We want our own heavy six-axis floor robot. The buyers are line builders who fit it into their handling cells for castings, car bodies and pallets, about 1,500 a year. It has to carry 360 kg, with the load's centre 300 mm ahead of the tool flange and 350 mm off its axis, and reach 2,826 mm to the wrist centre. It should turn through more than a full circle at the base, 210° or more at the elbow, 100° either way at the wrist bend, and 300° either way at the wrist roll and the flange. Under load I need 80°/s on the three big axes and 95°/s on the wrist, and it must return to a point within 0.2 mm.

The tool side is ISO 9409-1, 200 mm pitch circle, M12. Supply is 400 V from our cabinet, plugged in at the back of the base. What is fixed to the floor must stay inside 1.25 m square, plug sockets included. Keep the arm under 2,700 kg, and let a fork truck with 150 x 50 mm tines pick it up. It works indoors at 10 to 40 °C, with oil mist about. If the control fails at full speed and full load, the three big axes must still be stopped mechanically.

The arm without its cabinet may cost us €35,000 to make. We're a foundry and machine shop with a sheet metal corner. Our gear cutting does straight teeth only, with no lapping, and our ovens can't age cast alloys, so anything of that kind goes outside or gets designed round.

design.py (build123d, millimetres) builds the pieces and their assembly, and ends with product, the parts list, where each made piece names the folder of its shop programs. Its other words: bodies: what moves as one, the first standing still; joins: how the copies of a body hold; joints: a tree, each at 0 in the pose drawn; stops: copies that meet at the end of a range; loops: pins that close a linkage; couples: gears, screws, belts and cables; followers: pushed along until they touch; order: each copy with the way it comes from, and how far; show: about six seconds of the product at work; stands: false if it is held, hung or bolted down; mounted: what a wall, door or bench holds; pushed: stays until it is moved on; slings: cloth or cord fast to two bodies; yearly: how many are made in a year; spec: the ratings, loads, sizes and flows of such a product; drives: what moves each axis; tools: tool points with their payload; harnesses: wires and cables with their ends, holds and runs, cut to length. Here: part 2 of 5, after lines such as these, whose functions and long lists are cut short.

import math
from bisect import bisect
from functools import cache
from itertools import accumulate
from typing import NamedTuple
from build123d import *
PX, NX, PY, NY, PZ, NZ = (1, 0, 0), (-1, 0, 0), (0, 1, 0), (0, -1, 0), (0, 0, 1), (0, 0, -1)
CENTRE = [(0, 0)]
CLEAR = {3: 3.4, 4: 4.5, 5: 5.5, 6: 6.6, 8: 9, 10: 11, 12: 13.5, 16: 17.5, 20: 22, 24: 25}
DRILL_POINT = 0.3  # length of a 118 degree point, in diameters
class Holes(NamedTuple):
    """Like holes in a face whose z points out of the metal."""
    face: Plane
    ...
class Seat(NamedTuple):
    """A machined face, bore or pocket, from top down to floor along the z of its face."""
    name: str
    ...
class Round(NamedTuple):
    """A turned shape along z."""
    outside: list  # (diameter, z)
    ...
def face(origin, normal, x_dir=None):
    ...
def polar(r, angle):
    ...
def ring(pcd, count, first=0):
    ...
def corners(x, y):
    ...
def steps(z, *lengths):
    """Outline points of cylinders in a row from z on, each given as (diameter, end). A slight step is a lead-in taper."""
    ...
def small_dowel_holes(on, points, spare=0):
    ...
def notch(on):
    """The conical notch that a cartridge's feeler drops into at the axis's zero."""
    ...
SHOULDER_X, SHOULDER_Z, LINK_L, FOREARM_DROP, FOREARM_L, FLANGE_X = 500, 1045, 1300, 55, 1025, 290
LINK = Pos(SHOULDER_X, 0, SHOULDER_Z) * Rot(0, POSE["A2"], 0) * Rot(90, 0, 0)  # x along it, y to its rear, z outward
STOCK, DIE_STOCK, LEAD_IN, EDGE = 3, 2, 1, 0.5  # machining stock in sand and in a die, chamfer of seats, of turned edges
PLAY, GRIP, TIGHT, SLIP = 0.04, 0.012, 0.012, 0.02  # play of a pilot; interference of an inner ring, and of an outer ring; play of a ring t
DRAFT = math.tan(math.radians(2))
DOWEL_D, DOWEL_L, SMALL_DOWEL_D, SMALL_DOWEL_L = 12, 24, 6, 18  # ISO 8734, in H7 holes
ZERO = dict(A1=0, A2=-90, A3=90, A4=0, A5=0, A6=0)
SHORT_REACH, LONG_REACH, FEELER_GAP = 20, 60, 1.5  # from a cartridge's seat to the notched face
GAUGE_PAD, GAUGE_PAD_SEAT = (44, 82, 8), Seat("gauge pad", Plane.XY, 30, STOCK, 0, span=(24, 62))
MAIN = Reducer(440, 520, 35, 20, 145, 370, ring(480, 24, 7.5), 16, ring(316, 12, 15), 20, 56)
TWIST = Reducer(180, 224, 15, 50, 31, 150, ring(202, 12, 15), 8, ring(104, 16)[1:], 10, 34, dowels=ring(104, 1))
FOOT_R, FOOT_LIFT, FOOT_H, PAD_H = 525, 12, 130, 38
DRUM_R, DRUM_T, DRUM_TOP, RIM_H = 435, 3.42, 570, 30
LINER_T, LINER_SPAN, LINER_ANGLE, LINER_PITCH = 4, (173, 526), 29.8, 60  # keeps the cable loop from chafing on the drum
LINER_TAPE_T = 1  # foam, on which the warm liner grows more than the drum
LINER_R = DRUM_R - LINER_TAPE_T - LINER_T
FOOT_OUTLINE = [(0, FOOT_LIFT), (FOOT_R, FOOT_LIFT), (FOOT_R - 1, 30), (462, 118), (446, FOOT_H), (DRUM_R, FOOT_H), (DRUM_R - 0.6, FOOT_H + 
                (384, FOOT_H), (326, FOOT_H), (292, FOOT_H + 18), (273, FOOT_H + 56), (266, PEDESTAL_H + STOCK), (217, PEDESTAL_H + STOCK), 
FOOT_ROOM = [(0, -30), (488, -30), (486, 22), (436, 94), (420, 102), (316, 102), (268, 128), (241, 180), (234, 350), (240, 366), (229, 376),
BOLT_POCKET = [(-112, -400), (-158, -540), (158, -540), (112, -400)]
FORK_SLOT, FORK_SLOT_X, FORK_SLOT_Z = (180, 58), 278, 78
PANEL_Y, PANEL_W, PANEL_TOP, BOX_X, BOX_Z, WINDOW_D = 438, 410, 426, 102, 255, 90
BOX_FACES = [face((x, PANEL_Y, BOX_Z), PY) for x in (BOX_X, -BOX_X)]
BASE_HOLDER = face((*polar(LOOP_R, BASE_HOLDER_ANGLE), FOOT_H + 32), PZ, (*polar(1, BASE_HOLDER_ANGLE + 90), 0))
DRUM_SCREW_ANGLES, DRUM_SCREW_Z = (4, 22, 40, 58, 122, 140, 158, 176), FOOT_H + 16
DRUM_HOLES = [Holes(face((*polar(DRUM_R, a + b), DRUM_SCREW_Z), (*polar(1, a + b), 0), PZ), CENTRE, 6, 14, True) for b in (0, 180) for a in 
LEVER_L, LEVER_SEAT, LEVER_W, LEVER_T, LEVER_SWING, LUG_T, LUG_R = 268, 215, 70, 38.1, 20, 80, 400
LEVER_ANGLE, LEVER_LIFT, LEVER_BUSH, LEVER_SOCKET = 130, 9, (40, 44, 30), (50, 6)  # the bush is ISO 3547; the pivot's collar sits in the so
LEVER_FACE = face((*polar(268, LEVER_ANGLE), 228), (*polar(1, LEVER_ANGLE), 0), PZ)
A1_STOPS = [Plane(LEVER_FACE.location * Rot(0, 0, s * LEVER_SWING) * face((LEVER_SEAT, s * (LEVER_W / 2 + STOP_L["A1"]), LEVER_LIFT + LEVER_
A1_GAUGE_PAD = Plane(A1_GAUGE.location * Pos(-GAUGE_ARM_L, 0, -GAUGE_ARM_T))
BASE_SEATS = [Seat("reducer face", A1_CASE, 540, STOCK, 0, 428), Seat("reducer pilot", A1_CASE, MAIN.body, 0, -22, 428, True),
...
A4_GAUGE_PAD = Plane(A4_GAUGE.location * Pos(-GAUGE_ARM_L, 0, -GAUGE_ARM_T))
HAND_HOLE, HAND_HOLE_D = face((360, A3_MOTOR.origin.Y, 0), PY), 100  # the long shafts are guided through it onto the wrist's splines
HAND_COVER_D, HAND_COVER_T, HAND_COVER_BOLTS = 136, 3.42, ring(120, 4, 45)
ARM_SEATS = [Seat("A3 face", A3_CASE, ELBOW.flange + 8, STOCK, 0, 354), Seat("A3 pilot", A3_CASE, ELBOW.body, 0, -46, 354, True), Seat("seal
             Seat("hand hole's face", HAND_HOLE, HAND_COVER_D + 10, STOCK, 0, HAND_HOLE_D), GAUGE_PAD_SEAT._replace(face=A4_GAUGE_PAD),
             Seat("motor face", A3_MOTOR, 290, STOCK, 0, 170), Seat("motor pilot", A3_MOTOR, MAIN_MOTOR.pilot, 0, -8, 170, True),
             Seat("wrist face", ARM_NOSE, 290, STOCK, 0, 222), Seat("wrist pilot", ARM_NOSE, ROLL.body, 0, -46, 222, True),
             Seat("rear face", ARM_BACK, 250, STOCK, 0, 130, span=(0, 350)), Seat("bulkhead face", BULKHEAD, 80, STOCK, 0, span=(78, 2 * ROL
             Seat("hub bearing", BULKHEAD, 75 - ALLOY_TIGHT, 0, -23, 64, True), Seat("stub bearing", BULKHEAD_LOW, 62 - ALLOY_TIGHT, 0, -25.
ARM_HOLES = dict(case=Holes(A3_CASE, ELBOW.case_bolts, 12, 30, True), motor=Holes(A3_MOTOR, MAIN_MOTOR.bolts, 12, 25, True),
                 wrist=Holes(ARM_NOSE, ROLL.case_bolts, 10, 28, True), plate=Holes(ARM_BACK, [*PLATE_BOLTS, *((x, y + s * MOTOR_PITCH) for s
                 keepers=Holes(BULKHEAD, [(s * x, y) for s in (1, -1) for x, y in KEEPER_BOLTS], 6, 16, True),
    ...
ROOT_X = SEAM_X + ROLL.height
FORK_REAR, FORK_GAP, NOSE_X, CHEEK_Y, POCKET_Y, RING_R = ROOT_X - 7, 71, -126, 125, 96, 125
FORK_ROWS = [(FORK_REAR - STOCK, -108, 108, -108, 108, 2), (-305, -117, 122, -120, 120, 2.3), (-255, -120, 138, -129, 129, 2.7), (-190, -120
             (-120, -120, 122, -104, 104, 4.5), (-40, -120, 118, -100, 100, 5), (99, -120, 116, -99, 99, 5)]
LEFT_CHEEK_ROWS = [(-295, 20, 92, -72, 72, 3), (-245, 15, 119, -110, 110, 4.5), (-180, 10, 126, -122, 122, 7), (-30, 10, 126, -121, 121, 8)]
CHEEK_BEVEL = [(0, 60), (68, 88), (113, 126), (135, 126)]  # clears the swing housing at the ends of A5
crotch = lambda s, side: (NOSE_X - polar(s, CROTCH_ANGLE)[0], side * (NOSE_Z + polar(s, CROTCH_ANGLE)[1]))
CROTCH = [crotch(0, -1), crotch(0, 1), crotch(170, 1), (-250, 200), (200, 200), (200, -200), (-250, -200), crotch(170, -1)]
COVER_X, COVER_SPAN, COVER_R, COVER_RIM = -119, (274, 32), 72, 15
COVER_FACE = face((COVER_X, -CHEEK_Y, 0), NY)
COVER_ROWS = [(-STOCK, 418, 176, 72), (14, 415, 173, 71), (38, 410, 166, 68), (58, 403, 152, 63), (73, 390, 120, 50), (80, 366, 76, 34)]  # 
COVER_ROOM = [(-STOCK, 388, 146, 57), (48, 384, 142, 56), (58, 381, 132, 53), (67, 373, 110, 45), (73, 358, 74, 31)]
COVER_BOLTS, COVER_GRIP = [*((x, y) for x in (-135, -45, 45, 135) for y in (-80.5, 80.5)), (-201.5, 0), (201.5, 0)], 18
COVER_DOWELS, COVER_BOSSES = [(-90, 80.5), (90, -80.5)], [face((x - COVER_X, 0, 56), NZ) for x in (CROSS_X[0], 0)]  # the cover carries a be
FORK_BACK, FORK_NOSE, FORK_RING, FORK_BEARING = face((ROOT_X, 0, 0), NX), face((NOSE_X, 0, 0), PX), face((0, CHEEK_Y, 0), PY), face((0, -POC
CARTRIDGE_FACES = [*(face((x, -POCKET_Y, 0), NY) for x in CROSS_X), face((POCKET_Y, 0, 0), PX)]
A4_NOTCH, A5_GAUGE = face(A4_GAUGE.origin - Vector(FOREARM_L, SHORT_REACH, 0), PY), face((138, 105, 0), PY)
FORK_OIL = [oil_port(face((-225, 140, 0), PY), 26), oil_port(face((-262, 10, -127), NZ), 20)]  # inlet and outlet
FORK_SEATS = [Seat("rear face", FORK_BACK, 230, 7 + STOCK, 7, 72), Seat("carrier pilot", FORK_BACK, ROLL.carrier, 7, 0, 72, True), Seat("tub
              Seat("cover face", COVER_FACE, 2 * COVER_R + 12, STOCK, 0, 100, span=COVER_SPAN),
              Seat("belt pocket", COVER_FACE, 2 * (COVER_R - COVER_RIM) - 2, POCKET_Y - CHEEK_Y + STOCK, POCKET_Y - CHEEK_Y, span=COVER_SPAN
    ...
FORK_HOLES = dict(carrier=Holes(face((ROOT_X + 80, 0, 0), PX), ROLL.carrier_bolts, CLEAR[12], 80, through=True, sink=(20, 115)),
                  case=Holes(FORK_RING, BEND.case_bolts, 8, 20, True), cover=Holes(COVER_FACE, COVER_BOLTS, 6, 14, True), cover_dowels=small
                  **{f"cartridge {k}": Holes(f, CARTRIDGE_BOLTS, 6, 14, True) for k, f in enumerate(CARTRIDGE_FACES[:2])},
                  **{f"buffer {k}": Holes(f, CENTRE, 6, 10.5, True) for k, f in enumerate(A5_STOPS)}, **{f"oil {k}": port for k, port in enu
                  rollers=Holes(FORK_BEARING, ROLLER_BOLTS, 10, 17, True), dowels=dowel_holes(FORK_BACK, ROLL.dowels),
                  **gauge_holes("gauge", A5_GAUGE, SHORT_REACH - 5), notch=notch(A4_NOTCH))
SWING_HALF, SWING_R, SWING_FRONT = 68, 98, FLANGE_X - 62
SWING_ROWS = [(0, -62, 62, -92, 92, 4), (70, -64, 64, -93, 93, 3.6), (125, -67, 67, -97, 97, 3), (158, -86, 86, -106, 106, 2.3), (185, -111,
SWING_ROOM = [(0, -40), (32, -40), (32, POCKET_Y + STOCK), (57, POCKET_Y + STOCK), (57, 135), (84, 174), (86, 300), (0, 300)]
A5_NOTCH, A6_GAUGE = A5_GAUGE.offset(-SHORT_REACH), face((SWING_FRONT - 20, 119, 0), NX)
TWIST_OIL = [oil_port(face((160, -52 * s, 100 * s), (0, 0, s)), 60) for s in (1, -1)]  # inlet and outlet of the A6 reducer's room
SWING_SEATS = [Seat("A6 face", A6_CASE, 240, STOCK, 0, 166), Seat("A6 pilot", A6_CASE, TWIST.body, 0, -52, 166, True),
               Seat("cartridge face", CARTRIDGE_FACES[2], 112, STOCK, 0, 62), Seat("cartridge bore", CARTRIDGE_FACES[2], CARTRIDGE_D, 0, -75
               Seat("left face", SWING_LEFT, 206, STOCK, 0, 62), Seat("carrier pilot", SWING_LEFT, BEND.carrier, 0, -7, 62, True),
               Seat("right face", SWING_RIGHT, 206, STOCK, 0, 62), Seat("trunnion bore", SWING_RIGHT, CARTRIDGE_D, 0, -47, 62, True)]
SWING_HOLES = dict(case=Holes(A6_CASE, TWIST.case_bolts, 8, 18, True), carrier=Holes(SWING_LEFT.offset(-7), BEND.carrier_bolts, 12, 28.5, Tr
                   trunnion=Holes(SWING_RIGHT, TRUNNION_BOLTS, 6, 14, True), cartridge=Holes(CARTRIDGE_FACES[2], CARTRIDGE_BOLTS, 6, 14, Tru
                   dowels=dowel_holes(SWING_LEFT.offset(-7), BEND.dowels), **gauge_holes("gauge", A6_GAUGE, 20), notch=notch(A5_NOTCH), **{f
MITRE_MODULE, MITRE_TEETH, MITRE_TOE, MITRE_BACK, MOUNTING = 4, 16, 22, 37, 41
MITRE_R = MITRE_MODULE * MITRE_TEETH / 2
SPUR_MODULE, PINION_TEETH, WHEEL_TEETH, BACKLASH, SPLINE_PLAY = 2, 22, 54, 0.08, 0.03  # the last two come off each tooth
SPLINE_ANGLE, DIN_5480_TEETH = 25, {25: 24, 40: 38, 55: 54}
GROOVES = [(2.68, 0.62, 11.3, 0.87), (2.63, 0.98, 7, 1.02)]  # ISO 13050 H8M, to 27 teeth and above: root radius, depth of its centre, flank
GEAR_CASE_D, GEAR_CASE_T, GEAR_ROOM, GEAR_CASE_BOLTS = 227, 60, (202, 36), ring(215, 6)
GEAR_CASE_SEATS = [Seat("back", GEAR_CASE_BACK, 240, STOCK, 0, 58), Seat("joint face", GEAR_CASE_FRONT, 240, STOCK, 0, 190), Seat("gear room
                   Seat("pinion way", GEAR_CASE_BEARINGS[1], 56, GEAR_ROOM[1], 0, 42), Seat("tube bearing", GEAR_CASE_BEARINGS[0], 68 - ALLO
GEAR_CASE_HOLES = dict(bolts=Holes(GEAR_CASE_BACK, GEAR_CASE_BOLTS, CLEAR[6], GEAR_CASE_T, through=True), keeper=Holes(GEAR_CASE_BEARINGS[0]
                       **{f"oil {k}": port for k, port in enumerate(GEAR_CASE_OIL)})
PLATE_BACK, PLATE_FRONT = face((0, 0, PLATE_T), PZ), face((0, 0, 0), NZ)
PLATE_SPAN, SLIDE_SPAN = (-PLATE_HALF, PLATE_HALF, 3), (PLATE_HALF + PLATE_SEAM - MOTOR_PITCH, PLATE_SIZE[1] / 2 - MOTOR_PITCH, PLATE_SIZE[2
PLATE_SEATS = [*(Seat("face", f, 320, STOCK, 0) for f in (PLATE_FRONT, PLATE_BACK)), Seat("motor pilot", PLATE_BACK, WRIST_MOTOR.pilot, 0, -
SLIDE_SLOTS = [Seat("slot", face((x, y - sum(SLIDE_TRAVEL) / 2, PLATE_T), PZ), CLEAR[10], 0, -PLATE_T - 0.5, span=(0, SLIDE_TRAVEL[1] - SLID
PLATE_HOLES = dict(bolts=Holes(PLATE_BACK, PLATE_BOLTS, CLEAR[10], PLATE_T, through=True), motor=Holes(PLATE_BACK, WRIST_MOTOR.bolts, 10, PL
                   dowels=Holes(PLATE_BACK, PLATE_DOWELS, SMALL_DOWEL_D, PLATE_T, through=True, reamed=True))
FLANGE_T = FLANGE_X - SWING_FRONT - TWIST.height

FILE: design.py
TOOL_FACE = face((0, 0, FLANGE_T), PZ)  # ISO 9409-1-200-6-M12 with five more holes: recess 125 H7, pin hole 12 H7
TOOL_FLANGE = Round(steps(-5, (180, 9), (250, FLANGE_T)), steps(-5, (TWIST.carrier, 0), (0, FLANGE_T - 8), (125, FLANGE_T)),
                    holes=[Holes(face((0, 0, 12), PZ), TWIST.carrier_bolts, CLEAR[10], 12, through=True, sink=(17, 11.5)),
                           Holes(TOOL_FACE, ring(200, 12, 90)[1:], 12, FLANGE_T - 9, True, True), Holes(TOOL_FACE, [(0, 100)], 12, FLANGE_T - 9, through=True, reamed=True),
                           Holes(TOOL_FACE.offset(-8), TWIST.dowels, DOWEL_D, FLANGE_T - 8, through=True, reamed=True), notch(face((-A6_GAUGE.origin.Y, 0, 9), NZ))])

# ---- Counterbalance: z runs from the rear pivot to the rod's eye, y outward
# Charged to 125 bar, it rises to 185 bar over its 388 mm stroke, and takes 13 of the 20 kN m on A2 at full reach.
# Past A2's forward limit the piston's seal has 28 mm of bore left; the stop folds flat within 26.
PIVOT, ROD_END = Vector(PIVOT_X, BALANCE_Y, PIVOT_Z), (LINK * Pos(*HORN_AT, -BALANCE_Y)).position
BALANCE = Plane(PIVOT, Vector(NY).cross(ROD_END - PIVOT), ROD_END - PIVOT).location
ROD = BALANCE * Pos(0, 0, (ROD_END - PIVOT).length)
BORE_D, BARREL_D, BARREL_SPAN, ROD_D, ROD_L = 77, 101.6, (49, 494), 41.275, 496  # drawn tube and chromed bar in inch sizes
SEAL_LEAD, SEAL_LEAD_L, PISTON_NECK = 3, 5, 16  # the seals' lead-in cones, 17 degrees: off the diameter, length
CYLINDER_BARREL = Round(steps(BARREL_SPAN[0], (BARREL_D, BARREL_SPAN[1])), [*steps(BARREL_SPAN[0], (BORE_D, BARREL_SPAN[1] - SEAL_LEAD_L)), (BORE_D + SEAL_LEAD, BARREL_SPAN[1])])
EYE_BORE = 79.98  # 80 N7
CYLINDER_EYE, EYE_FLAT, EYE_VENT = Round(steps(-58, (177.8, 58)), steps(-58, (72, -20), (EYE_BORE, 58))), face((62, 0, 0), PX), face((40, -66, 0), NY)
EYE_SEATS = [Seat("flat", EYE_FLAT, 60, 27, 0, span=(90, 80)), Seat("barrel seat", EYE_FLAT, BARREL_D + 0.2, 0, BARREL_SPAN[0] - 62), Seat("breather face", EYE_VENT, 26, 20, 0)]
EYE_HOLES = [Holes(EYE_VENT, CENTRE, 6, 40), Holes(face((BARREL_SPAN[0], -30, 0), PX), CENTRE, 5, 8, through=True), Holes(EYE_VENT, CENTRE, 10, 10, True, fine=1)]  # the piston's back breathes through a filter
HEAD_Z, HEAD_T, HEAD_D, MANIFOLD, PORT_Z, VESSEL_X = 452, 75, 132, (350, 58), 50, 142
HEAD_REAR, HEAD_FRONT, GLAND_BOLTS = face((0, 0, 0), NZ), face((0, 0, HEAD_T), PZ), ring(104, 8, 22.5)
HEAD_SEATS = [Seat("gland bore", HEAD_FRONT, 80, 0, -35, fit=True), Seat("barrel seat", HEAD_REAR, BARREL_D + 0.2, 0, HEAD_Z - BARREL_SPAN[1])]
HEAD_ENDS = [face((s * MANIFOLD[0] / 2, 0, PORT_Z), (s, 0, 0)) for s in (1, -1)]
GAUGE_PORT, BLEED_PORT = (face((x, MANIFOLD[1] / 2, 28), PY) for x in (VESSEL_X, -VESSEL_X))
HEAD_HOLES = dict(gland=Holes(HEAD_FRONT, GLAND_BOLTS, 8, 18, True), **{f"oil way {k}": Holes(f, CENTRE, 14.5, MANIFOLD[0] / 2 - 38, through=True) for k, f in enumerate(HEAD_ENDS)},
                  **{f"end {k}": Holes(f, CENTRE, 16, 15, True, True, fine=1.5) for k, f in enumerate(HEAD_ENDS)},
                  ways=Holes(HEAD_REAR, ring(2 * VESSEL_X, 2), 12, PORT_Z), vessels=Holes(HEAD_REAR, ring(2 * VESSEL_X, 2), 20, 16, True, fine=1.5),
                  tapping=Holes(GAUGE_PORT, CENTRE, 5, MANIFOLD[1] / 2, through=True), gauge=Holes(GAUGE_PORT, CENTRE, 12, 12, True, fine=1.5),
                  bleed_way=Holes(BLEED_PORT, CENTRE, 5, MANIFOLD[1] / 2, through=True), bleed=Holes(BLEED_PORT, CENTRE, 10, 11, True, fine=1))
GLAND_L = 29
GLAND = Round(steps(-16, (80 - PLAY, 0), (124, 15), (66, GLAND_L)), steps(-16, (ROD_D + 0.085, GLAND_L)), [(74.4, -10, -5.3)], holes=[Holes(face((0, 0, 15), PZ), GLAND_BOLTS, CLEAR[8], 15, through=True)])
ROD_GUIDE_GROOVE, ROD_SEAL_GROOVE, WIPER_GROOVE = (44.3, -4, 5.7), (49, 12, 18), (48, 22, 26)
PISTON = Round(steps(-48, (BORE_D - 0.4, -PISTON_NECK), (38, 0), (20, 6), (24, 32)), grooves=[(68, -33, -27), (BORE_D - 3.06, -45.7, -36)])
ROD_HOLES = [Holes(face((0, 0, z), way), CENTRE, 24, 38, True, fine=2) for z, way in ((0, NZ), (ROD_L, PZ))]
PISTON_ROD = Round([(ROD_D - SEAL_LEAD, 0), (ROD_D, SEAL_LEAD_L), (ROD_D, ROD_L - SEAL_LEAD_L), (ROD_D - SEAL_LEAD, ROD_L)], holes=ROD_HOLES)
ROD_EYE_R, ROD_EYE_T, ROD_EYE_SHANK = 56, 40, 90
ROD_EYE_SEAT, ROD_EYE_HOLE = Seat("bearing", face((0, 0, ROD_EYE_T), PZ), EYE_BORE, 0, -ROD_EYE_T - 0.5, fit=True), Holes(face((-ROD_EYE_SHANK, 0, ROD_EYE_T / 2), NX), CENTRE, 24, 30, True, fine=2)
PIVOT_PIN = Round(steps(-80, (64.09, 0), (62, 45), (PIN_D + GRIP, 84.5)), holes=[Holes(face((0, 0, 84.5), PZ), CENTRE, 16, 28, True)])
PIVOT_CAP = Round(steps(0, (58, 39), (150, 45), (84, 49)), steps(0, (CLEAR[16], 49)))
ROD_PIN = Round(steps(-168, (PIN_D + GRIP, 0)), holes=[Holes(face((0, 0, 0), PZ), CENTRE, 16, 28, True)])
ROD_SPACER_T = 5.5
ROD_SPACER = Round(steps(0, (58, ROD_SPACER_T)), steps(0, (PIN_D + 0.2, ROD_SPACER_T)))
PIN_PLATE_R, PIN_PLATE_T = 62, 7.94

# ---- Junction boxes and converter board
BOX_W, BOX_H, BOX_WALL, BOX_BOLTS, LID_BOLTS, LID_T = 198, 130, 7, corners(58, 58), corners(89, 89), 4.76
EARTH_AT, GASKET_T, GASKET_RECESS, GASKET_W = (0, -64), 3, 2, BOX_W - 4
BOX_RIM, BOX_BOTTOM = face((0, 0, BOX_H), PZ), face((0, 0, 0), NZ)
BOX_SEATS = [Seat("face", f, 60, STOCK, 0, 60, span=(BOX_W - 40, BOX_W - 40)) for f in (BOX_BOTTOM, BOX_RIM)]
GASKET_SEAT = Seat("gasket recess", BOX_RIM, 24, 0, -GASKET_RECESS, 26, span=(GASKET_W - 24, GASKET_W - 24))
EARTH_SPOT = Holes(face((0, 0, BOX_WALL - 1), PZ), [EARTH_AT], CLEAR[6], BOX_WALL - 1, through=True, sink=(18, 2))
BOX_HOLES = dict(floor=Holes(BOX_BOTTOM, [*BOX_BOLTS, (EARTH_AT[0], -EARTH_AT[1])], CLEAR[6], BOX_WALL, through=True), lid=Holes(BOX_RIM.offset(-GASKET_RECESS), LID_BOLTS, 6, 16, True))
BASE_HOLES.update({f"box {k}": Holes(f, [*BOX_BOLTS, EARTH_AT], 6, 16, True) for k, f in enumerate(BOX_FACES)})
X30_CUTOUT, X30_BOLTS, X31_AT, X31_D = (108, 36), corners(65, 16), (0, 72), 20.2  # panel cut-outs of a size 24B housing and an M17 socket
BOARD_SIZE, BOARD_T, BOARD_BOLTS, BOARD_LIFT = (168, 100), 1.6, corners(78, 44), 10
SEAM_GAP, DRUM_HOLE_D, STRAP_Z, STRAP_T, STRAP_H, STRAP_ANGLE = 1, 7, DRUM_TOP - 25, 6.35, 30, 6


# ======== Modelling helpers ========

def cross_section(x, y0, y1, z0, z1, n, mid, slope):
    """The outline across X at x: y0 to y1 wide at height mid, z0 to z1 high; n says how full it is above and below. Both halves lean in by slope, the draft."""
    y, half, edges = (y0 + y1) / 2, (y1 - y0) / 2, []
    for high, power in zip((z1 - mid, z0 - mid), n):
        lean = min(slope * abs(high), 0.6 * half)
        turns = [k * math.pi / 400 for k in range(401)]
        rise = [abs(math.sin(t)) ** (2 / power) if 0 < k < 400 else 0 for k, t in enumerate(turns)]
        fine = [Vector(x, y + (half - lean * r) * math.copysign(abs(math.cos(t)) ** (2 / power), math.cos(t)), mid + high * r) for t, r in zip(turns, rise)]
        run = [0, *accumulate((b - a).length for a, b in zip(fine, fine[1:]))]
        spots = [(bisect(run, s := run[-1] * k / 12) - 1, s) for k in range(1, 12)]
        points = [fine[0], *(fine[i] + (fine[i + 1] - fine[i]) * ((s - run[i]) / (run[i + 1] - run[i])) for i, s in spots), fine[-1]]
        ways = [Vector(0, -lean, way * high).normalized() * (run[-1] / 12) for way in (1, -1)]
        edges.append(Edge.make_spline(points, ways, parameters=list(range(13)), scale=False))
    return Wire(edges)


def faceted_section(x, y0, y1, z0, z1, shape, mid, slope):
    """The link arm's outline across X: a flat back, a front facet, the outer face and a rear facet, blended at the creases."""
    (shoulder, ridge), y, half = shape, (y0 + y1) / 2, (y1 - y0) / 2
    lean = lambda high: min(slope * high / half, 0.25)
    outer = [(1, 0), (1 - lean(shoulder * (z1 - mid)), shoulder), (ridge, 1), (-0.68, 0.98), (lean(0.5 * (z1 - mid)) - 1, 0.5), (-1, 0)]
    inner = [(-1, 0), (lean(mid - z0) - 1, 0.7), (-0.7, 1), (0.7, 1), (1 - lean(mid - z0), 0.7), (1, 0)]
    edges = []
    for side, high in ((outer, z1 - mid), (inner, z0 - mid)):
        p = [Vector(x, y + half * u, mid + high * v) for u, v in side]
        at = p[0]
        for a, b, c in zip(p, p[1:], p[2:]):
            edges += [Edge.make_line(at, b + (a - b) * 0.25), Edge.make_bezier(b + (a - b) * 0.25, b, at := b + (c - b) * 0.25)]
        edges.append(Edge.make_line(at, p[-1]))
    return Wire(edges)


def barrel_end(row, depth, about):
    """Rows that close an end over depth, as a barrel about "y" or "z"."""
    x, y0, y1, z0, z1, n, mid = row
    y, out = (y0 + y1) / 2, []
    for f in (0.12, 0.2, 0.3, 0.4, 0.5, 0.6, 0.7, 0.8, 0.87, 0.93, 0.97, 0.99, 1):
        fy, fz = (1, f) if about == "y" else (f, 1 - (1 - f) ** 4 * 1.3)
        out.append((x + depth * (1 - math.sqrt(1 - f * f)), y + (y0 - y) * fy, y + (y1 - y) * fy, mid + (z0 - mid) * fz, mid + (z1 - mid) * fz, n, mid))
    return out


def evened(rows, count):
    """Rows at even steps, on curves that pass through the given ones and never overshoot them."""
    flat = [(*r[:5], *r[5], r[6]) for r in rows]
    gaps = [math.hypot(b[0] - a[0], max(abs(v - u) for u, v in zip(a[1:5], b[1:5]))) for a, b in zip(flat, flat[1:])]
    rates = [[(v - u) / h for u, v in zip(a, b)] for a, b, h in zip(flat, flat[1:], gaps)]
    slopes = [rates[0], *([2 * p * q / (p + q) if p * q > 0 else 0 for p, q in zip(a, b)] for a, b in zip(rates, rates[1:])), rates[-1]]
    out = []
    for i in range(count):
        s, k = i * sum(gaps) / (count - 1), 0
        while k < len(gaps) - 1 and s > gaps[k]:
            s, k = s - gaps[k], k + 1
        t, h = s / gaps[k], gaps[k]
        r = [(1 + 2 * t) * (1 - t) ** 2 * a + t * (1 - t) ** 2 * h * p + t * t * (3 - 2 * t) * b + t * t * (t - 1) * h * q for a, b, p, q in zip(flat[k], flat[k + 1], slopes[k], slopes[k + 1])]
        out.append((*r[:5], (r[5], r[6]), r[7]))
    return out


def lofted(rows, mid=0, wall=0, start=None, end=None, at=Plane.XY, count=24, shape=cross_section):
    """A smooth solid through rows (x, y0, y1, z0, z1, fullness), drafted from the height mid. With wall, the room inside it. start, end: (depth, axis) of a barrel."""
    rows = [(*r[:5], r[5] if isinstance(r[5], tuple) else (r[5], r[5]), mid) for r in rows]
    near = lambda k: (rows[max(k - 1, 0)], rows[min(k + 1, len(rows) - 1)])
    slope = lambda k, i: (near(k)[1][i] - near(k)[0][i]) / (near(k)[1][0] - near(k)[0][0])
    rows = [(r[0], *(r[i] + wall * math.hypot(1, slope(k, i)) * (1 if i % 2 else -1) for i in range(1, 5)), *r[5:]) for k, r in enumerate(rows)]
    if start:
        rows = barrel_end((rows[0][0] + wall, *rows[0][1:]), start[0] - wall, start[1]) + rows[1:]
    if end:
        rows = rows[:-1] + barrel_end((rows[-1][0] - wall, *rows[-1][1:]), wall - end[0], end[1])[::-1]
    rows = evened(rows, count)
    steep = [min(math.hypot(1, max(abs(slope(k, 1)), abs(slope(k, 2)))), 4) for k in range(count)]
    return Solid.make_loft([at * shape(*r, DRAFT * s) for r, s in zip(rows, steep)])


def outline(points, plane=Plane.XY, radius=0):
    """A sketch of straight sides, with its corners rounded."""
    clockwise = sum(a[0] * b[1] - a[1] * b[0] for a, b in zip(points, [*points[1:], points[0]])) < 0
    with BuildSketch(plane) as sketch:
        Polygon(*(points[::-1] if clockwise else points), align=None)
        if radius:
            fillet(sketch.vertices(), radius)
    return sketch.sketch


def oblong(plane, length, width, radius):
    """A sketch of a circle, a slot or a rounded rectangle."""
    with BuildSketch(plane) as sketch:
        if length == width == 2 * radius:
            Circle(radius)
        elif min(length, width) == 2 * radius:
            SlotOverall(max(length, width), 2 * radius, rotation=0 if length > width else 90)
        else:
            RectangleRounded(length, width, radius)
    return sketch.sketch


def spin(points, on=Plane.XY, mode=Mode.ADD):
    """Revolves points (radius, z) about the z of a face."""
    revolve(outline(points, Plane(on.origin, on.x_dir, -on.y_dir)), Axis(on.origin, on.z_dir), mode=mode)


def disc(d, z0, z1, on=Plane.XY, bore=0, mode=Mode.ADD):
    spin([(bore / 2, z0), (d / 2, z0), (d / 2, z1), (bore / 2, z1)], on, mode)


def cut_disc(d, z0, z1, on=Plane.XY, bore=0):
    disc(d, z0, z1, on, bore, Mode.SUBTRACT)


def boss(on, d, length, mode=Mode.ADD):
    """A drafted round boss that ends on a face."""
    spin([(0, 0), (d / 2 - 2, 0), (d / 2, -2), (d / 2 + length * DRAFT, -length), (0, -length)], on, mode)


def pad(on, length, width, radius, depth, slope=DRAFT, mode=Mode.ADD):
    """A drafted oblong pad that ends on a face."""
    grow = depth * slope
    loft([oblong(on, length, width, radius), oblong(on.offset(-depth), length + 2 * grow, width + 2 * grow, radius + grow)], mode=mode)


@cache
def hole_cutter(d, depth, drill_d, drill_depth, through, sink):
    points = [(0, sink[1]), (sink[0] / 2, sink[1]), (sink[0] / 2, 0), (d / 2, 0)] if sink else [(0, 0.2), (d / 2, 0.2)]
    if through:
        points += [(d / 2, depth + 0.2), (0, depth + 0.2)]
    else:
        points += [(d / 2, depth), *([(drill_d / 2, depth), (drill_d / 2, drill_depth)] if drill_d < d else []), (0, drill_depth + DRILL_POINT * drill_d)]
    mouth = 4 if sink else 2
    with BuildPart() as cutter:
        spin(points[:mouth] + [(r, -z) for r, z in points[mouth:]])
    return cutter.part


def drill(*sets):
    cutters = [place * hole_cutter(h.d, h.depth, h.drill_d(), h.drill_depth(), h.through, h.sink) for h in sets for place in h.places()]
    if cutters:
        add(cutters, mode=Mode.SUBTRACT)


def machine(*seats):
    for s in seats:
        r = s.d / 2
        if any(s.span):
            extrude(oblong(s.face.offset(s.floor), s.d + s.span[0], s.d + s.span[1], r), s.top - s.floor + EDGE, mode=Mode.SUBTRACT)
        elif s.fit:
            spin([(0, s.floor), (r, s.floor), (r, s.top - LEAD_IN), (r + LEAD_IN + EDGE, s.top + EDGE), (0, s.top + EDGE)], s.face, Mode.SUBTRACT)
        else:
            cut_disc(s.d, s.floor, s.top + EDGE, s.face)


def profile(shape):
    """The closed half section (radius, z) of a turned shape, with its square outer corners broken."""
    out = [(d / 2, z) for d, z in shape.outside]
    bore = [(d / 2, z) for d, z in shape.inside] or [(0, out[0][1])]
    if bore[-1][1] < out[-1][1]:
        bore += [(0, bore[-1][1]), (0, out[-1][1])]
    loop, points = list(dict.fromkeys(out + bore[::-1])), []
    for a, b, c in zip([loop[-1], *loop], loop, [*loop[1:], loop[0]]):
        u, v = Vector(b) - Vector(a), Vector(c) - Vector(b)
        size = min(EDGE, u.length / 2, v.length / 2)
        if b[0] and u.normalized().cross(v.normalized()).Z > 0.999 and size > 0.3:
            points += [(p.X, p.Y) for p in (Vector(b) - u.normalized() * size, Vector(b) + v.normalized() * size)]
        else:
            points.append(b)
    return points


def involute(angle):
    return math.tan(angle) - angle


def flanks(module, teeth, pressure, thinning, root, tip, count=3):
    """For each tooth, points up its one flank and down the other. The first tooth lies on x."""
    r, pressure = module * teeth / 2, math.radians(pressure)
    half = lambda q: (math.pi * module / 2 - thinning) / (2 * r) + involute(pressure) - involute(math.acos(min(1, r * math.cos(pressure) / q)))
    start = max(root, r * math.cos(pressure) - 0.1)
    radii = [root] * (start > root) + [start + (tip - start) * k / (count - 1) for k in range(count)]
    return [[polar(q, 360 * k / teeth + side * math.degrees(half(q))) for q in radii[::-side]] for k in range(teeth) for side in (-1, 1)]


def all_round(pitch, count):
    """The face inside a line that is repeated about z."""
    with BuildSketch() as sketch:
        make_face([edge for k in range(count) for edge in (Rot(0, 0, 360 * k / count) * pitch).edges()])
    return sketch.sketch


@cache
def toothed(*tooth_data):
    rise, fall, following = flanks(*tooth_data)[:3]
    with BuildLine() as tooth:
        ThreePointArc(*rise[-3:])
        Line(rise[-1], fall[0])
        ThreePointArc(*fall[:3])
        Polyline(*fall[2:], *following[:-2])
    return all_round(tooth.line, tooth_data[1])


def cut_teeth(tooth_data, z0, z1):
    wheel = toothed(*tooth_data)
    with BuildSketch(Plane.XY.offset(z0)) as gaps:
        Circle(tooth_data[-1] + 1)
        add(wheel, mode=Mode.SUBTRACT)
    extrude(gaps.sketch, z1 - z0, dir=PZ, mode=Mode.SUBTRACT)


def hobbed(module, teeth, pressure, thinning):
    """Module, teeth, pressure angle, thinning, root radius and tip radius."""
    r = module * teeth / 2
    return module, teeth, pressure, thinning, r - 1.25 * module, r + 1.03 * module


def din_5480(size, play, root, tip):
    teeth = DIN_5480_TEETH[size]
    shift = (size - teeth - 1.1) / 2
    return 1, teeth, 30, play - 2 * shift * math.tan(math.radians(30)), root, tip


def socket_teeth(size, standard=False):
    return din_5480(size, -SPLINE_PLAY, size / 2 - 1.15, size / 2) if standard else (1, size - 2, SPLINE_ANGLE, -SPLINE_PLAY, size / 2 - 2.15, size / 2)


def spline_socket(size, z0, z1, standard=False):
    extrude(Plane.XY.offset(z0) * toothed(*socket_teeth(size, standard)), z1 - z0, dir=PZ, mode=Mode.SUBTRACT)


def turn(shape):
    spin(profile(shape))
    for d, z0, z1 in shape.grooves:
        cut_disc(d + 12, z0, z1, bore=d)
    for size, z0, z1 in shape.splines:
        cut_teeth(din_5480(size, SPLINE_PLAY, size / 2 - 1.1, size / 2) if shape.standard else hobbed(1, size - 2, SPLINE_ANGLE, SPLINE_PLAY), z0, z1)
    drill(*shape.holes)


def groove_side(d, count, away=0):
    """Half the groove on x, or the line that runs away from it: the root, both ends of the flank, the middle and the end of the tip's round, and that round's centre."""
    root, sunk, flare, tip = GROOVES[count > 27]
    centre, along, into = Vector(d / 2 - sunk, 0), Vector(polar(1, flare)), Vector(polar(1, flare + 90))
    foot = centre + into * (root + tip)
    corner = foot + along * (math.sqrt((d / 2 - tip) ** 2 - foot.dot(into) ** 2) - foot.dot(along))
    rounding = (corner + side.normalized() * (tip + away) for side in (-into, corner.normalized() - into, corner))
    return [(p.X, p.Y) for p in (centre - Vector(root - away, 0), centre + into * (root - away), *rounding, corner)]


@cache
def pulley_outline(d, count):
    root, *side, _ = groove_side(d, count)
    groove = [Vector(p) for p in (*((x, -y) for x, y in side[::-1]), root, *side)]
    with BuildLine() as pitch:
        for first in (0, 3, 6):
            ThreePointArc(*groove[first:first + 3])
        for first in (2, 5):
            Line(*groove[first:first + 2])
        ThreePointArc(groove[-1], polar(d / 2, 180 / count), groove[0].rotate(Axis.Z, 360 / count))
    return all_round(pitch.line, count)


def belt_grooves(d, count, z0, z1):
    wheel = pulley_outline(d, count)
    with BuildSketch(Plane.XY.offset(z0)) as grooves:
        Circle(d / 2 + 1)
        add(wheel, mode=Mode.SUBTRACT)
    extrude(grooves.sketch, z1 - z0, dir=PZ, mode=Mode.SUBTRACT)


def mitre_flank(count=3):
    """Half a tooth gap on the back cone, from the base circle up: (across, above the pitch line). Under it the root is a half circle."""
    r, pressure = MITRE_R * math.sqrt(2), math.radians(20)
    base = r * math.cos(pressure)
    half = lambda q: (math.pi * MITRE_MODULE / 2 + BACKLASH) / (2 * r) - involute(pressure) + involute(math.acos(min(1, base / q)))
    radii = [base + (r + 1.25 * MITRE_MODULE - base) * k / (count - 1) for k in range(count)]
    return [(q * math.sin(half(q)), q * math.cos(half(q)) - r) for q in radii]


def back_cone(share=1):
    """The plane that touches the back cone in the first gap, at a share of the cone distance."""
    return Plane((MITRE_R * share, 0, MITRE_R * share), NY, (1, 0, 1))


@cache
def mitre_gap():
    with BuildPart() as gap:
        for share in (0.56, 1.05):
            side = [(u * share, v * share) for u, v in mitre_flank()]
            other = [(-u, v) for u, v in side]
            with BuildSketch(back_cone(share)):
                with BuildLine():
                    ThreePointArc(*side)
                    Line(side[-1], other[-1])
                    ThreePointArc(*other[::-1])
                    ThreePointArc(other[0], (0, side[0][1] - side[0][0]), side[0])
                make_face()
        loft(ruled=True)
    return gap.part


def mitre_teeth():
    gap = mitre_gap()
    with PolarLocations(0, MITRE_TEETH):
        add(gap, mode=Mode.SUBTRACT)


# ======== Castings: each is its skin, less its cores, then machined ========

def pour(skin, cores):
    add(skin)
    for core in cores:
        add(core, mode=Mode.SUBTRACT)


@cache
def base_skin():
    with BuildPart() as pockets:
        for a in (0, 90, 180, 270):
            extrude(outline(BOLT_POCKET, Plane.XY.offset(PAD_H).rotated((0, 0, a))), FOOT_H, taper=-3)
        spin([(0, 0), (451, 0), (443, 200), (0, 200)], mode=Mode.SUBTRACT)
    with BuildPart() as pads:
        for a in (0, 90, 180, 270):
            for height in (PAD_H - FOOT_LIFT, -FOOT_LIFT - STOCK):
                extrude(outline(BOLT_POCKET, Plane.XY.offset(FOOT_LIFT).rotated((0, 0, a))), height, taper=3)
        spin([(0, -STOCK), (FOOT_R + 1, -STOCK), (FOOT_R + 2, FOOT_LIFT), (FOOT_R + 1, PAD_H), (0, PAD_H)], mode=Mode.INTERSECT)
    with BuildPart() as panel:  # carries the junction boxes
        extrude(oblong(face((0, PANEL_Y - 50, FOOT_H - 20), PZ), PANEL_W, 100, 6), PANEL_TOP - FOOT_H + 20)
        cut_disc(2 * 412, 0, PANEL_TOP)
        extrude(oblong(face((0, 362, FOOT_H), PZ), PANEL_W - 44, 100, 10), PANEL_TOP - FOOT_H - 20, mode=Mode.SUBTRACT)
    with BuildPart() as lugs:  # behind the buffers of A1
        for stop in A1_STOPS:
            extrude(oblong(Plane(stop.location * Pos(-90, 0)), 260, 150, 12), -LUG_T)
        disc(2 * LUG_R, FOOT_H, PANEL_TOP, bore=500, mode=Mode.INTERSECT)
    with BuildPart() as skin:
        spin(FOOT_OUTLINE)
        add(pockets.part, mode=Mode.SUBTRACT)
        add(pads.part)
        add(panel.part)
        pad(BASE_HOLDER, 36, 128, 10, 36)
        boss(LEVER_FACE.offset(LEVER_SOCKET[1] - 1), 72, 20)
        add(lugs.part)
        pad(A1_GAUGE_PAD.offset(STOCK), *GAUGE_PAD, 20)
        pad(face((0, -262, 422), PZ), 40, 40, 8, 300)  # rib for the oil drain
    return skin.part


@cache
def base_cores():
    with BuildPart() as room:
        spin(FOOT_ROOM)
        for a in (0, 90, 180, 270):  # the walls of the bolt pockets
            extrude(outline([(x + math.copysign(28, x), y - 2) for x, y in BOLT_POCKET], Plane.XY.rotated((0, 0, a)), 20), FOOT_H, both=True, mode=Mode.SUBTRACT)
        disc(2 * 422, FOOT_ROOM[0][1], 100)
        for x in (-FORK_SLOT_X, FORK_SLOT_X):  # the walls of the fork slots
            extrude(oblong(face((x, 0, FORK_SLOT_Z + 10), PY), FORK_SLOT[0] + 24, FORK_SLOT[1] + 44, 14), FOOT_R, both=True, mode=Mode.SUBTRACT)
    with BuildPart() as slots:
        for x in (-FORK_SLOT_X, FORK_SLOT_X):
            extrude(oblong(face((x, 0, FORK_SLOT_Z), PY), *FORK_SLOT, 6), FOOT_R, both=True)
    with BuildPart() as windows:
        for f in BOX_FACES:
            disc(WINDOW_D, -70, 10, f)
    return room.part, slots.part, windows.part

def make_base_frame():
    with BuildPart() as base:
        pour(base_skin(), base_cores())
        machine(*BASE_SEATS)
        drill(*BASE_HOLES.values(), *DRUM_HOLES)
    return base.part


def stop_lug(stop, reach, root, half=27):
    """The lug behind a buffer; it runs reach along y into its casting."""
    extrude(outline([(-26, 0), (reach, 0), (reach, -root), (-26, -38)], Plane(stop.origin, stop.x_dir, -stop.y_dir), 5), half, both=True)


def gauge_boss(seat, d):
    """Guides a long cartridge's feeler up to the next link."""
    boss(face(seat.offset(6 - LONG_REACH).origin, tuple(-seat.z_dir)), d, LONG_REACH - 6)


@cache
def column_skin():
    shoulder = face((SHOULDER_X, 0, SHOULDER_Z), PY)
    ribs = []
    for z, x, half, reach in COLUMN_RIBS:
        with BuildPart() as rib:
            with BuildSketch(face((x, 0, z), PZ)):
                Ellipse(half, reach)
            extrude(amount=30, both=True)
            extrude(outline([(20, z - 20), (reach + 5, z - 8), (reach + 5, z + 8), (20, z + 20)], Plane.YZ), 600, both=True, mode=Mode.INTERSECT)
        ribs.append(rib.part)
    with BuildPart() as lug:
        extrude(outline(FRONT_LUG, Plane.XZ.offset(-A2_LUG_Y), 10), -A2_LUG_T)
        cut_disc(64, 0, A2_LUG_T, A2_GAUGE)
        gauge_boss(A2_GAUGE, 20)
    with BuildPart() as skin:
        add(lofted(COLUMN_ROWS, at=Plane.XZ))
        split(bisect_by=Plane.XY.offset(DISC_Z + 10))
        spin([(0, DISC_Z - 10), (205, DISC_Z - 10), (212, DISC_Z), (DISC_R, DISC_Z), (DISC_R, RAIL_Z - 6), (DISC_R - 6, RAIL_Z), (0, RAIL_Z)])
        spin(BARREL, shoulder)
        boss(PIVOT_FACE.offset(STOCK), 124, STOCK - PIVOT_BOSS_Y)
        add(ribs)
        add(lug.part)
        extrude(outline(REAR_LUG, Plane.XZ.offset(-A2_LUG_Y), 10), -A2_LUG_T)
        for stop in A2_STOPS:
            stop_lug(stop, 85, 44, 31)
        cut_disc(MAIN.flange + 8, -LINK_FACE, SKIRT_Y, shoulder)
        pad(DISC_HOLDER, 36, 80, 10, 25)
        revolve(outline([(226, DISC_Z + 2), (228, DOG_RIB_Z), (332, DOG_RIB_Z), (336, DISC_Z + 2)], Plane.XZ.rotated((0, 0, DOG_ANGLE - 25))), Axis.Z, 50)
        flank = [(DOG_W[0] / 2, DOG_Z), (DOG_W[1] / 2, DOG_RIB_Z + 4), (DOG_W[1] / 2, DISC_Z + 8)]
        extrude(outline([*flank, *((-x, z) for x, z in flank[::-1])], Plane.YZ.rotated((0, 0, DOG_ANGLE)).offset(DOG_R[0]), 6), DOG_R[1] - DOG_R[0])
        for angle, z in GUARD_SCREWS:
            revolve(outline([(GUARD_R - 24, DISC_Z + 2), (GUARD_R - 22, z - 10), (GUARD_R - 0.3, z - 10), (GUARD_R, DISC_Z + 2)], Plane.XZ.rotated((0, 0, angle - 3))), Axis.Z, 6)
        for foot in TOOLING_FEET:
            boss(foot, 30, DISC_Z - TOOLING_Z + 4)
    return skin.part


@cache
def column_cores():
    shoulder = face((SHOULDER_X, 0, SHOULDER_Z), PY)
    with BuildPart() as room:
        add(lofted(COLUMN_ROWS[:-1], wall=COLUMN_WALL, at=Plane.XZ))
        split(bisect_by=Plane.YZ.offset(COLUMN_ROWS[0][0] + COLUMN_WALL))
        split(bisect_by=MOTOR_FACES[0].offset(STOCK))
        cut_disc(2 * 258, -300, 300, shoulder)
        extrude(oblong(face((PIVOT_X - 30, PIVOT_BOSS_Y, PIVOT_Z), NY), 190, 130, 65), -400, mode=Mode.SUBTRACT)
    with BuildPart() as well:  # the A1 motor stands in it
        extrude(oblong(face((-45, 0, 800), PZ), 2 * WELL_R + 90, 2 * WELL_R, WELL_R), 420)
    with BuildPart() as ways:
        spin(BARREL_ROOM, shoulder)
        spin([(0, 8 + STOCK), (226, 8 + STOCK), (232, 20), (234, 90), (0, 90)], CARRIER_FACES[1])
        for f in CARRIER_FACES:
            spin([(0, -HUB_T - 10), (86, -HUB_T - 10), (86, 11 - HUB_T), (31, 11 - HUB_T), (31, -10), (86, -10), (86, 30), (0, 30)], f)  # leaves a web for the input gear's seal
            disc(MAIN.carrier - 10, STOCK, 30, f)
            extrude(oblong(Plane(f.location * Pos(FILLER_R - 20, 0, -10)), 64, 24, 12), 20)  # oil way
        extrude(oblong(face((*RISER_HOLE, DISC_Z - 40), PZ), 110, 170, 55), 100)
        disc(84, 40, 200, face((SIDE_HOLE[0], 0, SIDE_HOLE[1]), NY))
        disc(100, 200, 300, face((SHOULDER_X, 130, SHOULDER_Z - 60), NX))  # for the A2 motor's cables
        spin([(0, 20), (22, 20), (22, -95), (42, -115), (42, -420), (0, -420)], PIVOT_FACE)
    return room.part, well.part, ways.part


def make_rotating_column():
    with BuildPart() as column:
        pour(column_skin(), column_cores())
        machine(*COLUMN_SEATS)
        drill(*COLUMN_HOLES.values())
    return column.part


def link_body(wall=0):
    return lofted(LINK_ROWS, LINK_MID, wall, start=(270, "z"), end=(194, "z"), count=40, shape=faceted_section)


@cache
def link_skin():
    x, y, length, width, top = LINK_PAD
    with BuildPart() as skin:
        add(link_body())
        spin(MOUTH, face((*MOUTH_AT, 0), PZ), Mode.SUBTRACT)
        extrude(outline([(1230, 440), (1520, 300), (1520, 440)], Plane.XZ), 250, both=True, mode=Mode.SUBTRACT)  # the head falls away under the harness
        spin([(0, LINK_FACE - STOCK), (259, LINK_FACE - STOCK), (266, LINK_FACE + 4), (280, LINK_FACE + 10), (284, LINK_MID), (279, LINK_MID + 5), (0, LINK_MID + 5)])
        boss(LINK_HEAD.offset(6 + STOCK), 324, 40)
        boss(LINK_BOSS, 28, 22)
        boss(RIM_BOSS, 20, 10)
        loft([outline([(LINK_RIB_Y + u, crest + v) for u, v in ((-26, -24), (26, -24), (5, 0), (-5, 0))], Plane.YZ.offset(along), 3) for along, crest in LINK_RIB], ruled=True)
        boss(A2_NOTCH, 20, LINK_MID - LINK_FACE)
        spin([(0, LINK_FACE + 6), (HORN_R, LINK_FACE + 6), (HORN_R + 6, LINK_MID), (HORN_R, HORN_FACE + STOCK), (0, HORN_FACE + STOCK)], face((*HORN_AT, 0), PZ))
        pad(face((x, y, top), PZ), length, width, 14, 50, 0.3)
        for rows in (NOSE_ROWS, EAR_ROWS):
            loft([outline([(r0, -w0), (r1, -w1), (r1, w1), (r0, w0)], Plane.XY.offset(z).rotated((0, 0, NOSE_ANGLE)), 5) for z, r0, w0, r1, w1 in rows], ruled=True)
        for a in BLOCK_ANGLES:  # the elbow's buffers meet these
            dx, dy = polar(A3_STOP_R, a)
            boss(face((LINK_L + dx, dy, STOP_TIP), NZ), BLOCK_D, 55)
        spin([(0, -34), (214, -34), (217, 10), (0, 10)], LINK_HUB, Mode.SUBTRACT)  # oil rooms
        spin([(0, -4), (76, -4), (78, STOCK), (145, STOCK), (146, 12), (0, 12)], LINK_HEAD, Mode.SUBTRACT)
    return skin.part


@cache
def link_cores():
    hx, hy = HORN_AT
    with BuildPart() as room:
        add(link_body(LINK_WALL))
        cut_disc(570, 150, HUB_PLATE)
        spin([(0, -60), (200, -60), (200, STOCK), (80, STOCK), (77, -4), (0, -4)], HEAD_INSIDE, Mode.SUBTRACT)
        cut_disc(2 * HORN_R - 10, -250, 30, HORN)
        boss(LINK_EARTH.offset(STOCK), 32, 10, Mode.SUBTRACT)
        for holder in LINK_HOLDERS:
            pad(holder, 44, 84, 12, 50, mode=Mode.SUBTRACT)
    with BuildPart() as ways:
        spin([(0, 20), (HEAD_MOUTH_R - 4, 20), (HEAD_MOUTH_R + 2, 230), (0, 230)], HEAD_INSIDE)
        extrude(outline([(hx + 150, hy + 120), (hx + 62, hy - 72), (hx - 60, hy - 110), (-320, -60), (-320, hy + 120)], Plane.XY.offset(-BALANCE_Y), 30), ROD_SLOT_W / 2, both=True)
        for side in (PZ, NZ):
            boss(face((hx, hy, -BALANCE_Y), side).offset(STOCK - CHEEK_GAP / 2), CHEEK_PAD_D, 10, Mode.SUBTRACT)
        with BuildSketch(Plane.XY.offset(MOUTH[0][1] + 2)):
            Polygon((hx - 20, 130), (hx - 20, 360), (-320, 360), (-320, 130), align=None)
            with Locations(HORN_AT):
                Circle(HORN_R + 8, mode=Mode.SUBTRACT)
        extrude(amount=190)
        disc(46, -178, 20, HORN)
    return room.part, ways.part


def make_link_arm():
    with BuildPart() as link:
        pour(link_skin(), link_cores())
        machine(*LINK_SEATS)
        cut_disc(CHEEK_FACE_D, -CHEEK_GAP / 2, CHEEK_GAP / 2, face((*HORN_AT, -BALANCE_Y), PZ))
        drill(*LINK_HOLES.values())
    return link.part


@cache
def forearm_skin():
    elbow = face((0, 0, FOREARM_DROP), NY)
    with BuildPart() as skin:
        add(lofted(ARM_ROWS, at=Plane.XZ))
        spin([(0, -44), (182, -44), (234, 0), (230, 120), (225, 126), (0, 126)], elbow)
        pad(A3_MOTOR.offset(STOCK), 204, 204, 30, 70, 0.2)
        for stop in A3_STOPS:
            stop_lug(stop, 150, 60)
        (first, _), (last, _) = A3_STOP_ANGLES  # a rib on the elbow's boss backs both lugs
        revolve(outline([(212, 18), (246, 18), (243, 166), (212, 166)], Plane(elbow.location * Rot(0, 0, first + 10) * Plane.XZ.location)), Axis(elbow.origin, NY), last - first - 20)
        boss(ARM_BOSS, 44, 150)
        extrude(oblong(Plane(A3_GAUGE.location * Rot(0, 0, -BLOCK_ANGLES[1] - ZERO["A3"]) * Pos(-18, 0)), 64, 28, 13), 6 - LONG_REACH)
        pad(A4_GAUGE_PAD.offset(STOCK), *GAUGE_PAD, 20, 0.2)
        drain = A3_PORTS[1]
        extrude(outline([(drain.origin.Y, 1), (13, -0.3), (16, -22), (drain.origin.Y, -16)], Plane(drain.origin, drain.x_dir, -drain.y_dir)), 14, both=True)
        boss(HAND_HOLE.offset(STOCK), HAND_COVER_D + 4, 36)
        pad(ARM_HOLDERS[0], 40, 122, 12, 48, 0.2)
        pad(ARM_HOLDERS[1], 40, 122, 12, 60, 0.1)
        spin([(0, -49), (A3_OIL_R, -49), (179, STOCK), (A3_ROOM_R, STOCK), (A3_ROOM_R + 4, 100), (0, 100)], A3_CASE, Mode.SUBTRACT)  # the reducer's room
        for _, a in A3_PORT_AT:  # a pocket in its floor, where each oil way comes in
            boss(Plane(A3_CASE.location * face((*polar(A3_OIL_R - 14, a), -56), NZ).location), 24, 11, Mode.SUBTRACT)
    return skin.part


@cache
def forearm_cores():
    with BuildPart() as room:
        add(lofted(ARM_ROWS, wall=ARM_WALL, at=Plane.XZ))
        split(bisect_by=Plane.YZ.offset(BULKHEAD_X + BULKHEAD_T))
        spin([(0, 10), (150, 10), (150, -75), (112, -44), (0, -44)], ARM_NOSE, Mode.SUBTRACT)
        spin([(0, -65), (192, -65), (216, -44), (A3_NECK_R, 0), (A3_NECK_R + A3_NECK_FLARE, A3_NECK_FLARE), (A3_NECK_R + A3_NECK_FLARE, 80), (0, 80)], A3_CASE, Mode.SUBTRACT)
        cut_disc(256, -38, 20, A3_MOTOR)
        cut_disc(26, -65, 0, A3_PORTS[1])
    with BuildPart() as ways:
        disc(224, -60, 20, ARM_NOSE)
        disc(172, -50, 20, A3_MOTOR)
        disc(42, -74, -30, A3_CASE)
        disc(HAND_HOLE_D, -60, 20, HAND_HOLE)
        extrude(oblong(BULKHEAD.offset(STOCK), *BELT_ROOM), 50)
        disc(66, -40, 10, BULKHEAD)
        disc(54, -40, 10, BULKHEAD_LOW)
        for z in (MOTOR_PITCH, -MOTOR_PITCH):
            disc(44, -40, 10, face((BULKHEAD_X, 0, z), NX))
    return room.part, ways.part


def make_forearm():
    with BuildPart() as forearm:
        pour(forearm_skin(), forearm_cores())
        machine(*ARM_SEATS)
        drill(*ARM_HOLES.values())
    return forearm.part


@cache
def fork_skin():
    with BuildPart() as skin:
        add(lofted(LEFT_CHEEK_ROWS))
        extrude(outline([*CHEEK_BEVEL, *((y, -z) for y, z in CHEEK_BEVEL[::-1])], Plane.YZ), FORK_REAR, mode=Mode.INTERSECT)
        add(lofted(FORK_ROWS, end=(99, "y")))
        for port in FORK_OIL:
            spin([(0, 2), (13, 2), (24, -10), (0, -10)], port.face)
        spin([(0, -60), (RING_R, -60), (RING_R, STOCK), (0, STOCK)], FORK_RING)
        extrude(oblong(COVER_FACE.offset(STOCK), COVER_SPAN[0] + 2 * COVER_R, COVER_SPAN[1] + 2 * COVER_R, COVER_R), -70)
        extrude(outline([(-10, 0), (56, 0), (56, -30), (14, -30), (14, -17), (-10, -17)], Plane(A4_NOTCH.origin), 2), 11, both=True)
        extrude(outline([(-24, -26), (14, -12), (14, 12), (-24, 26)], A5_GAUGE, 6), 5 - SHORT_REACH)
    return skin.part


@cache
def fork_cores():
    with BuildPart() as gap:
        extrude(outline(CROTCH, Plane.XZ, 20), FORK_GAP, both=True)
    with BuildPart() as room:  # the grease chamber round the bolt bosses, and the bores
        add(lofted(FORK_ROWS[1:5], wall=18))
        extrude(outline([(ROOT_X + 22, -170), *((x - 26, z) for x, z in (crotch(200, -1), crotch(0, -1), crotch(0, 1), crotch(200, 1))), (ROOT_X + 22, 170)], Plane.XZ.offset(76)), -220, mode=Mode.INTERSECT)
        extrude(oblong(FORK_BACK, 118, 168, 24), ROOT_X, mode=Mode.SUBTRACT)
        extrude(oblong(face((ROOT_X, -60, 0), NX), 100, 104, 10), ROOT_X, mode=Mode.SUBTRACT)
        disc(74, ROOT_X - NOSE_X + 20, 30, FORK_BACK)
        disc(30, -30, 10, FORK_NOSE)
        radius = COVER_R - COVER_RIM
        extrude(oblong(COVER_FACE.offset(POCKET_Y - CHEEK_Y + STOCK), COVER_SPAN[0] + 2 * radius, COVER_SPAN[1] + 2 * radius, radius), 50)
        for f in CARTRIDGE_FACES[:2]:
            disc(64, -POCKET_Y - 70, 10, f)
        disc(128, -40, 10, FORK_BEARING)
        disc(198, -70, 20, FORK_RING)
    return gap.part, room.part


def make_wrist_fork():
    with BuildPart() as fork:
        pour(fork_skin(), fork_cores())
        machine(*FORK_SEATS)
        drill(*FORK_HOLES.values())
    return fork.part


@cache
def swing_skin():
    half = SWING_HALF + STOCK
    with BuildPart() as skin:
        add(lofted(SWING_ROWS))
        spin([(0, -half), (SWING_R - 6, -half), (SWING_R, 8 - half), (SWING_R, half - 8), (SWING_R - 6, half), (0, half)], face((0, 0, 0), PY))
        boss(A5_NOTCH, 18, 22)
        extrude(oblong(Plane(A6_GAUGE.location * Pos(4, 0)), 30, 100, 2), 40, mode=Mode.SUBTRACT)  # room for the A6 cartridge
        extrude(outline([(-14, -22), (12, -11), (12, 11), (-14, 22)], A6_GAUGE, 4), -20)
        for port in TWIST_OIL:
            boss(port.face.offset(2), 32, 32)
    return skin.part


@cache
def swing_cores():
    with BuildPart() as room:
        spin(SWING_ROOM, face((0, 0, 0), PX))
        spin([(0, -100), (33, -100), (33, -20), (56, -12), (56, 22), (33, 32), (33, 100), (0, 100)], face((0, 0, 0), PY))
    return (room.part,)


def make_swing_housing():
    with BuildPart() as swing:
        pour(swing_skin(), swing_cores())
        machine(*SWING_SEATS)
        drill(*SWING_HOLES.values())
    return swing.part


@cache
def cover_skin():
    with BuildPart() as skin:
        loft([oblong(Plane.XY.offset(z), *size) for z, *size in COVER_ROWS])
        loft([oblong(Plane.XY.offset(z), *size) for z, *size in COVER_ROOM], ruled=True, mode=Mode.SUBTRACT)
        for seat in COVER_BOSSES:
            boss(seat.offset(DIE_STOCK), 66, 22)
            spin([(0, 3), (24, 3), (23, -15), (0, -15)], seat, Mode.SUBTRACT)
    return skin.part


COVER_SEATS = [Seat("joint face", face((0, 0, 0), NZ), 2 * COVER_R + 12, STOCK, 0, 100, span=COVER_SPAN),
               *(seat for f in COVER_BOSSES for seat in (Seat("boss", f, 70, DIE_STOCK, 0, 44), Seat("relief", f, 44, -15, -17), Seat("bearing", f, 52 + SLIP, 0, -15.5, 42, True)))]
COVER_DOWEL_HOLES = small_dowel_holes(face((0, 0, 0), NZ), [(x, -y) for x, y in COVER_DOWELS], 1)
COVER_HOLES = Holes(face((0, 0, COVER_GRIP), PZ), COVER_BOLTS, CLEAR[6], COVER_GRIP, through=True, sink=(13, 56))


def make_belt_cover():
    with BuildPart() as cover:
        add(cover_skin())
        machine(*COVER_SEATS)
        drill(COVER_HOLES, COVER_DOWEL_HOLES)
    return cover.part


def gear_case_skin():
    with BuildPart() as skin:
        spin([(98, -DIE_STOCK), (116.8, -DIE_STOCK), (115.2, GEAR_CASE_T + DIE_STOCK), (0, GEAR_CASE_T + DIE_STOCK), (0, GEAR_ROOM[1] - DIE_STOCK), (94, GEAR_ROOM[1] - DIE_STOCK), (96.8, GEAR_ROOM[1] - 6)])
        for seat in GEAR_CASE_SEATS[-2:]:
            spin([(0, 40), (seat.cored / 2 + 3.2, 40), (seat.cored / 2 + 0.8, -30), (0, -30)], seat.face, Mode.SUBTRACT)
    return skin.part


def make_wrist_input_housing():
    with BuildPart() as case:
        add(gear_case_skin())
        cut_disc(250, -STOCK, GEAR_CASE_T + STOCK, bore=GEAR_CASE_D)
        machine(*GEAR_CASE_SEATS)
        drill(*GEAR_CASE_HOLES.values())
    return case.part


def plate_skin(near, far, radius):
    with BuildPart() as skin:
        with BuildSketch(PLATE_BACK.offset(DIE_STOCK)) as plan:
            with Locations((0, (near + far) / 2)):
                Rectangle(PLATE_SIZE[0], far - near)
            fillet(plan.vertices().group_by(Axis.Y)[-1], radius)
            fillet(plan.vertices().group_by(Axis.Y)[0], 3)
        extrude(amount=-PLATE_T - 2 * DIE_STOCK, taper=-2)
        spin([(0, DIE_STOCK), (62, DIE_STOCK), (63, -PLATE_T - DIE_STOCK), (0, -PLATE_T - DIE_STOCK)], PLATE_BACK, Mode.SUBTRACT)
    return skin.part

def make_motor_plate():
    with BuildPart() as plate:
        add(plate_skin(*PLATE_SPAN))
        machine(*PLATE_SEATS)
        drill(*PLATE_HOLES.values())
    return plate.part


def make_motor_slide():
    with BuildPart() as slide:
        add(plate_skin(*SLIDE_SPAN))
        machine(*PLATE_SEATS, *SLIDE_SLOTS)
        drill(PLATE_HOLES["motor"])
    return slide.part


def box_skin():
    with BuildPart() as skin:
        pad(BOX_RIM.offset(DIE_STOCK), BOX_W, BOX_W, 14, BOX_H + 2 * DIE_STOCK, -DRAFT)
        with BuildSketch(BOX_RIM.offset(DIE_STOCK)) as inside:
            Rectangle(BOX_W - 2 * BOX_WALL, BOX_W - 2 * BOX_WALL)
            with Locations(*corners(BOX_W / 2, BOX_W / 2)):
                Rectangle(36, 36, mode=Mode.SUBTRACT)
            fillet(inside.vertices(), 5.2)
        extrude(amount=BOX_WALL - BOX_H - DIE_STOCK, taper=2, mode=Mode.SUBTRACT)
        spin([(0, 10), (WINDOW_D / 2 + 0.5, 10), (WINDOW_D / 2, -4), (0, -4)], mode=Mode.SUBTRACT)
    return skin.part


def make_junction_box():
    with BuildPart() as box:
        add(box_skin())
        machine(*BOX_SEATS, GASKET_SEAT)
        drill(*BOX_HOLES.values(), EARTH_SPOT)
    return box.part


# ======== Sheet metal ========

def rolled(r, thickness, z0, z1, start, end, holes, d):
    """Sheet rolled about z, between two angles, with holes at (angle, z)."""
    revolve(outline([(r, z0), (r + thickness, z0), (r + thickness, z1), (r, z1)], Plane.XZ.rotated((0, 0, start))), Axis.Z, end - start)
    for angle, z in holes:
        cut_disc(d, r - 2, r + thickness + 2, face((0, 0, z), (*polar(1, angle), 0), PZ))


SEAM_ANGLE = math.degrees(SEAM_GAP / 2 / DRUM_R)
DRUM_SCREWS = [*((a, DRUM_SCREW_Z) for a in DRUM_SCREW_ANGLES), (DRUM_SCREW_ANGLES[0], STRAP_Z), (DRUM_SCREW_ANGLES[-1], STRAP_Z)]
PANEL_ANGLE = math.degrees(math.acos((PANEL_W / 2 + 3) / DRUM_R))
PANEL_NOTCH = (PANEL_ANGLE, 180 - PANEL_ANGLE, PANEL_TOP + 3)  # clears the junction boxes' wall
FRONT_NOTCH = (89, 91, FOOT_H + 16)
STRAP_SCREWS = [(side * DRUM_SCREW_ANGLES[0], STRAP_Z) for side in (-1, 1)]


def drum_half(start, end, top):
    """Half the drum, with a notch in its lower edge."""
    with BuildPart() as drum:
        rolled(DRUM_R, DRUM_T, FOOT_H, DRUM_TOP, SEAM_ANGLE, 180 - SEAM_ANGLE, DRUM_SCREWS, DRUM_HOLE_D)
        opening = outline([(DRUM_R - 5, 0), (DRUM_R + 5, 0), (DRUM_R + 5, top), (DRUM_R - 5, top)], Plane.XZ.rotated((0, 0, start)))
        revolve(opening, Axis.Z, end - start, mode=Mode.SUBTRACT)
    return drum.part


def make_drum_front():
    return drum_half(*FRONT_NOTCH)


def make_drum_rear():
    return drum_half(*PANEL_NOTCH)


def make_loop_guard():
    with BuildPart() as guard:
        rolled(GUARD_R, GUARD_T, *GUARD_SPAN, *GUARD_ANGLES, GUARD_SCREWS, DRUM_HOLE_D)
    return guard.part


def make_drum_liner():
    with BuildPart() as liner:
        rolled(LINER_R, LINER_T, *LINER_SPAN, -LINER_ANGLE, LINER_ANGLE, [], 0)
    return liner.part


def make_liner_tape():
    with BuildPart() as tape:
        rolled(LINER_R + LINER_T, LINER_TAPE_T, *LINER_SPAN, -LINER_ANGLE, LINER_ANGLE, [], 0)
    return tape.part


def make_drum_strap():
    with BuildPart() as strap:
        rolled(DRUM_R - STRAP_T, STRAP_T, STRAP_Z - STRAP_H / 2, STRAP_Z + STRAP_H / 2, -STRAP_ANGLE, STRAP_ANGLE, STRAP_SCREWS, 6)
    return strap.part
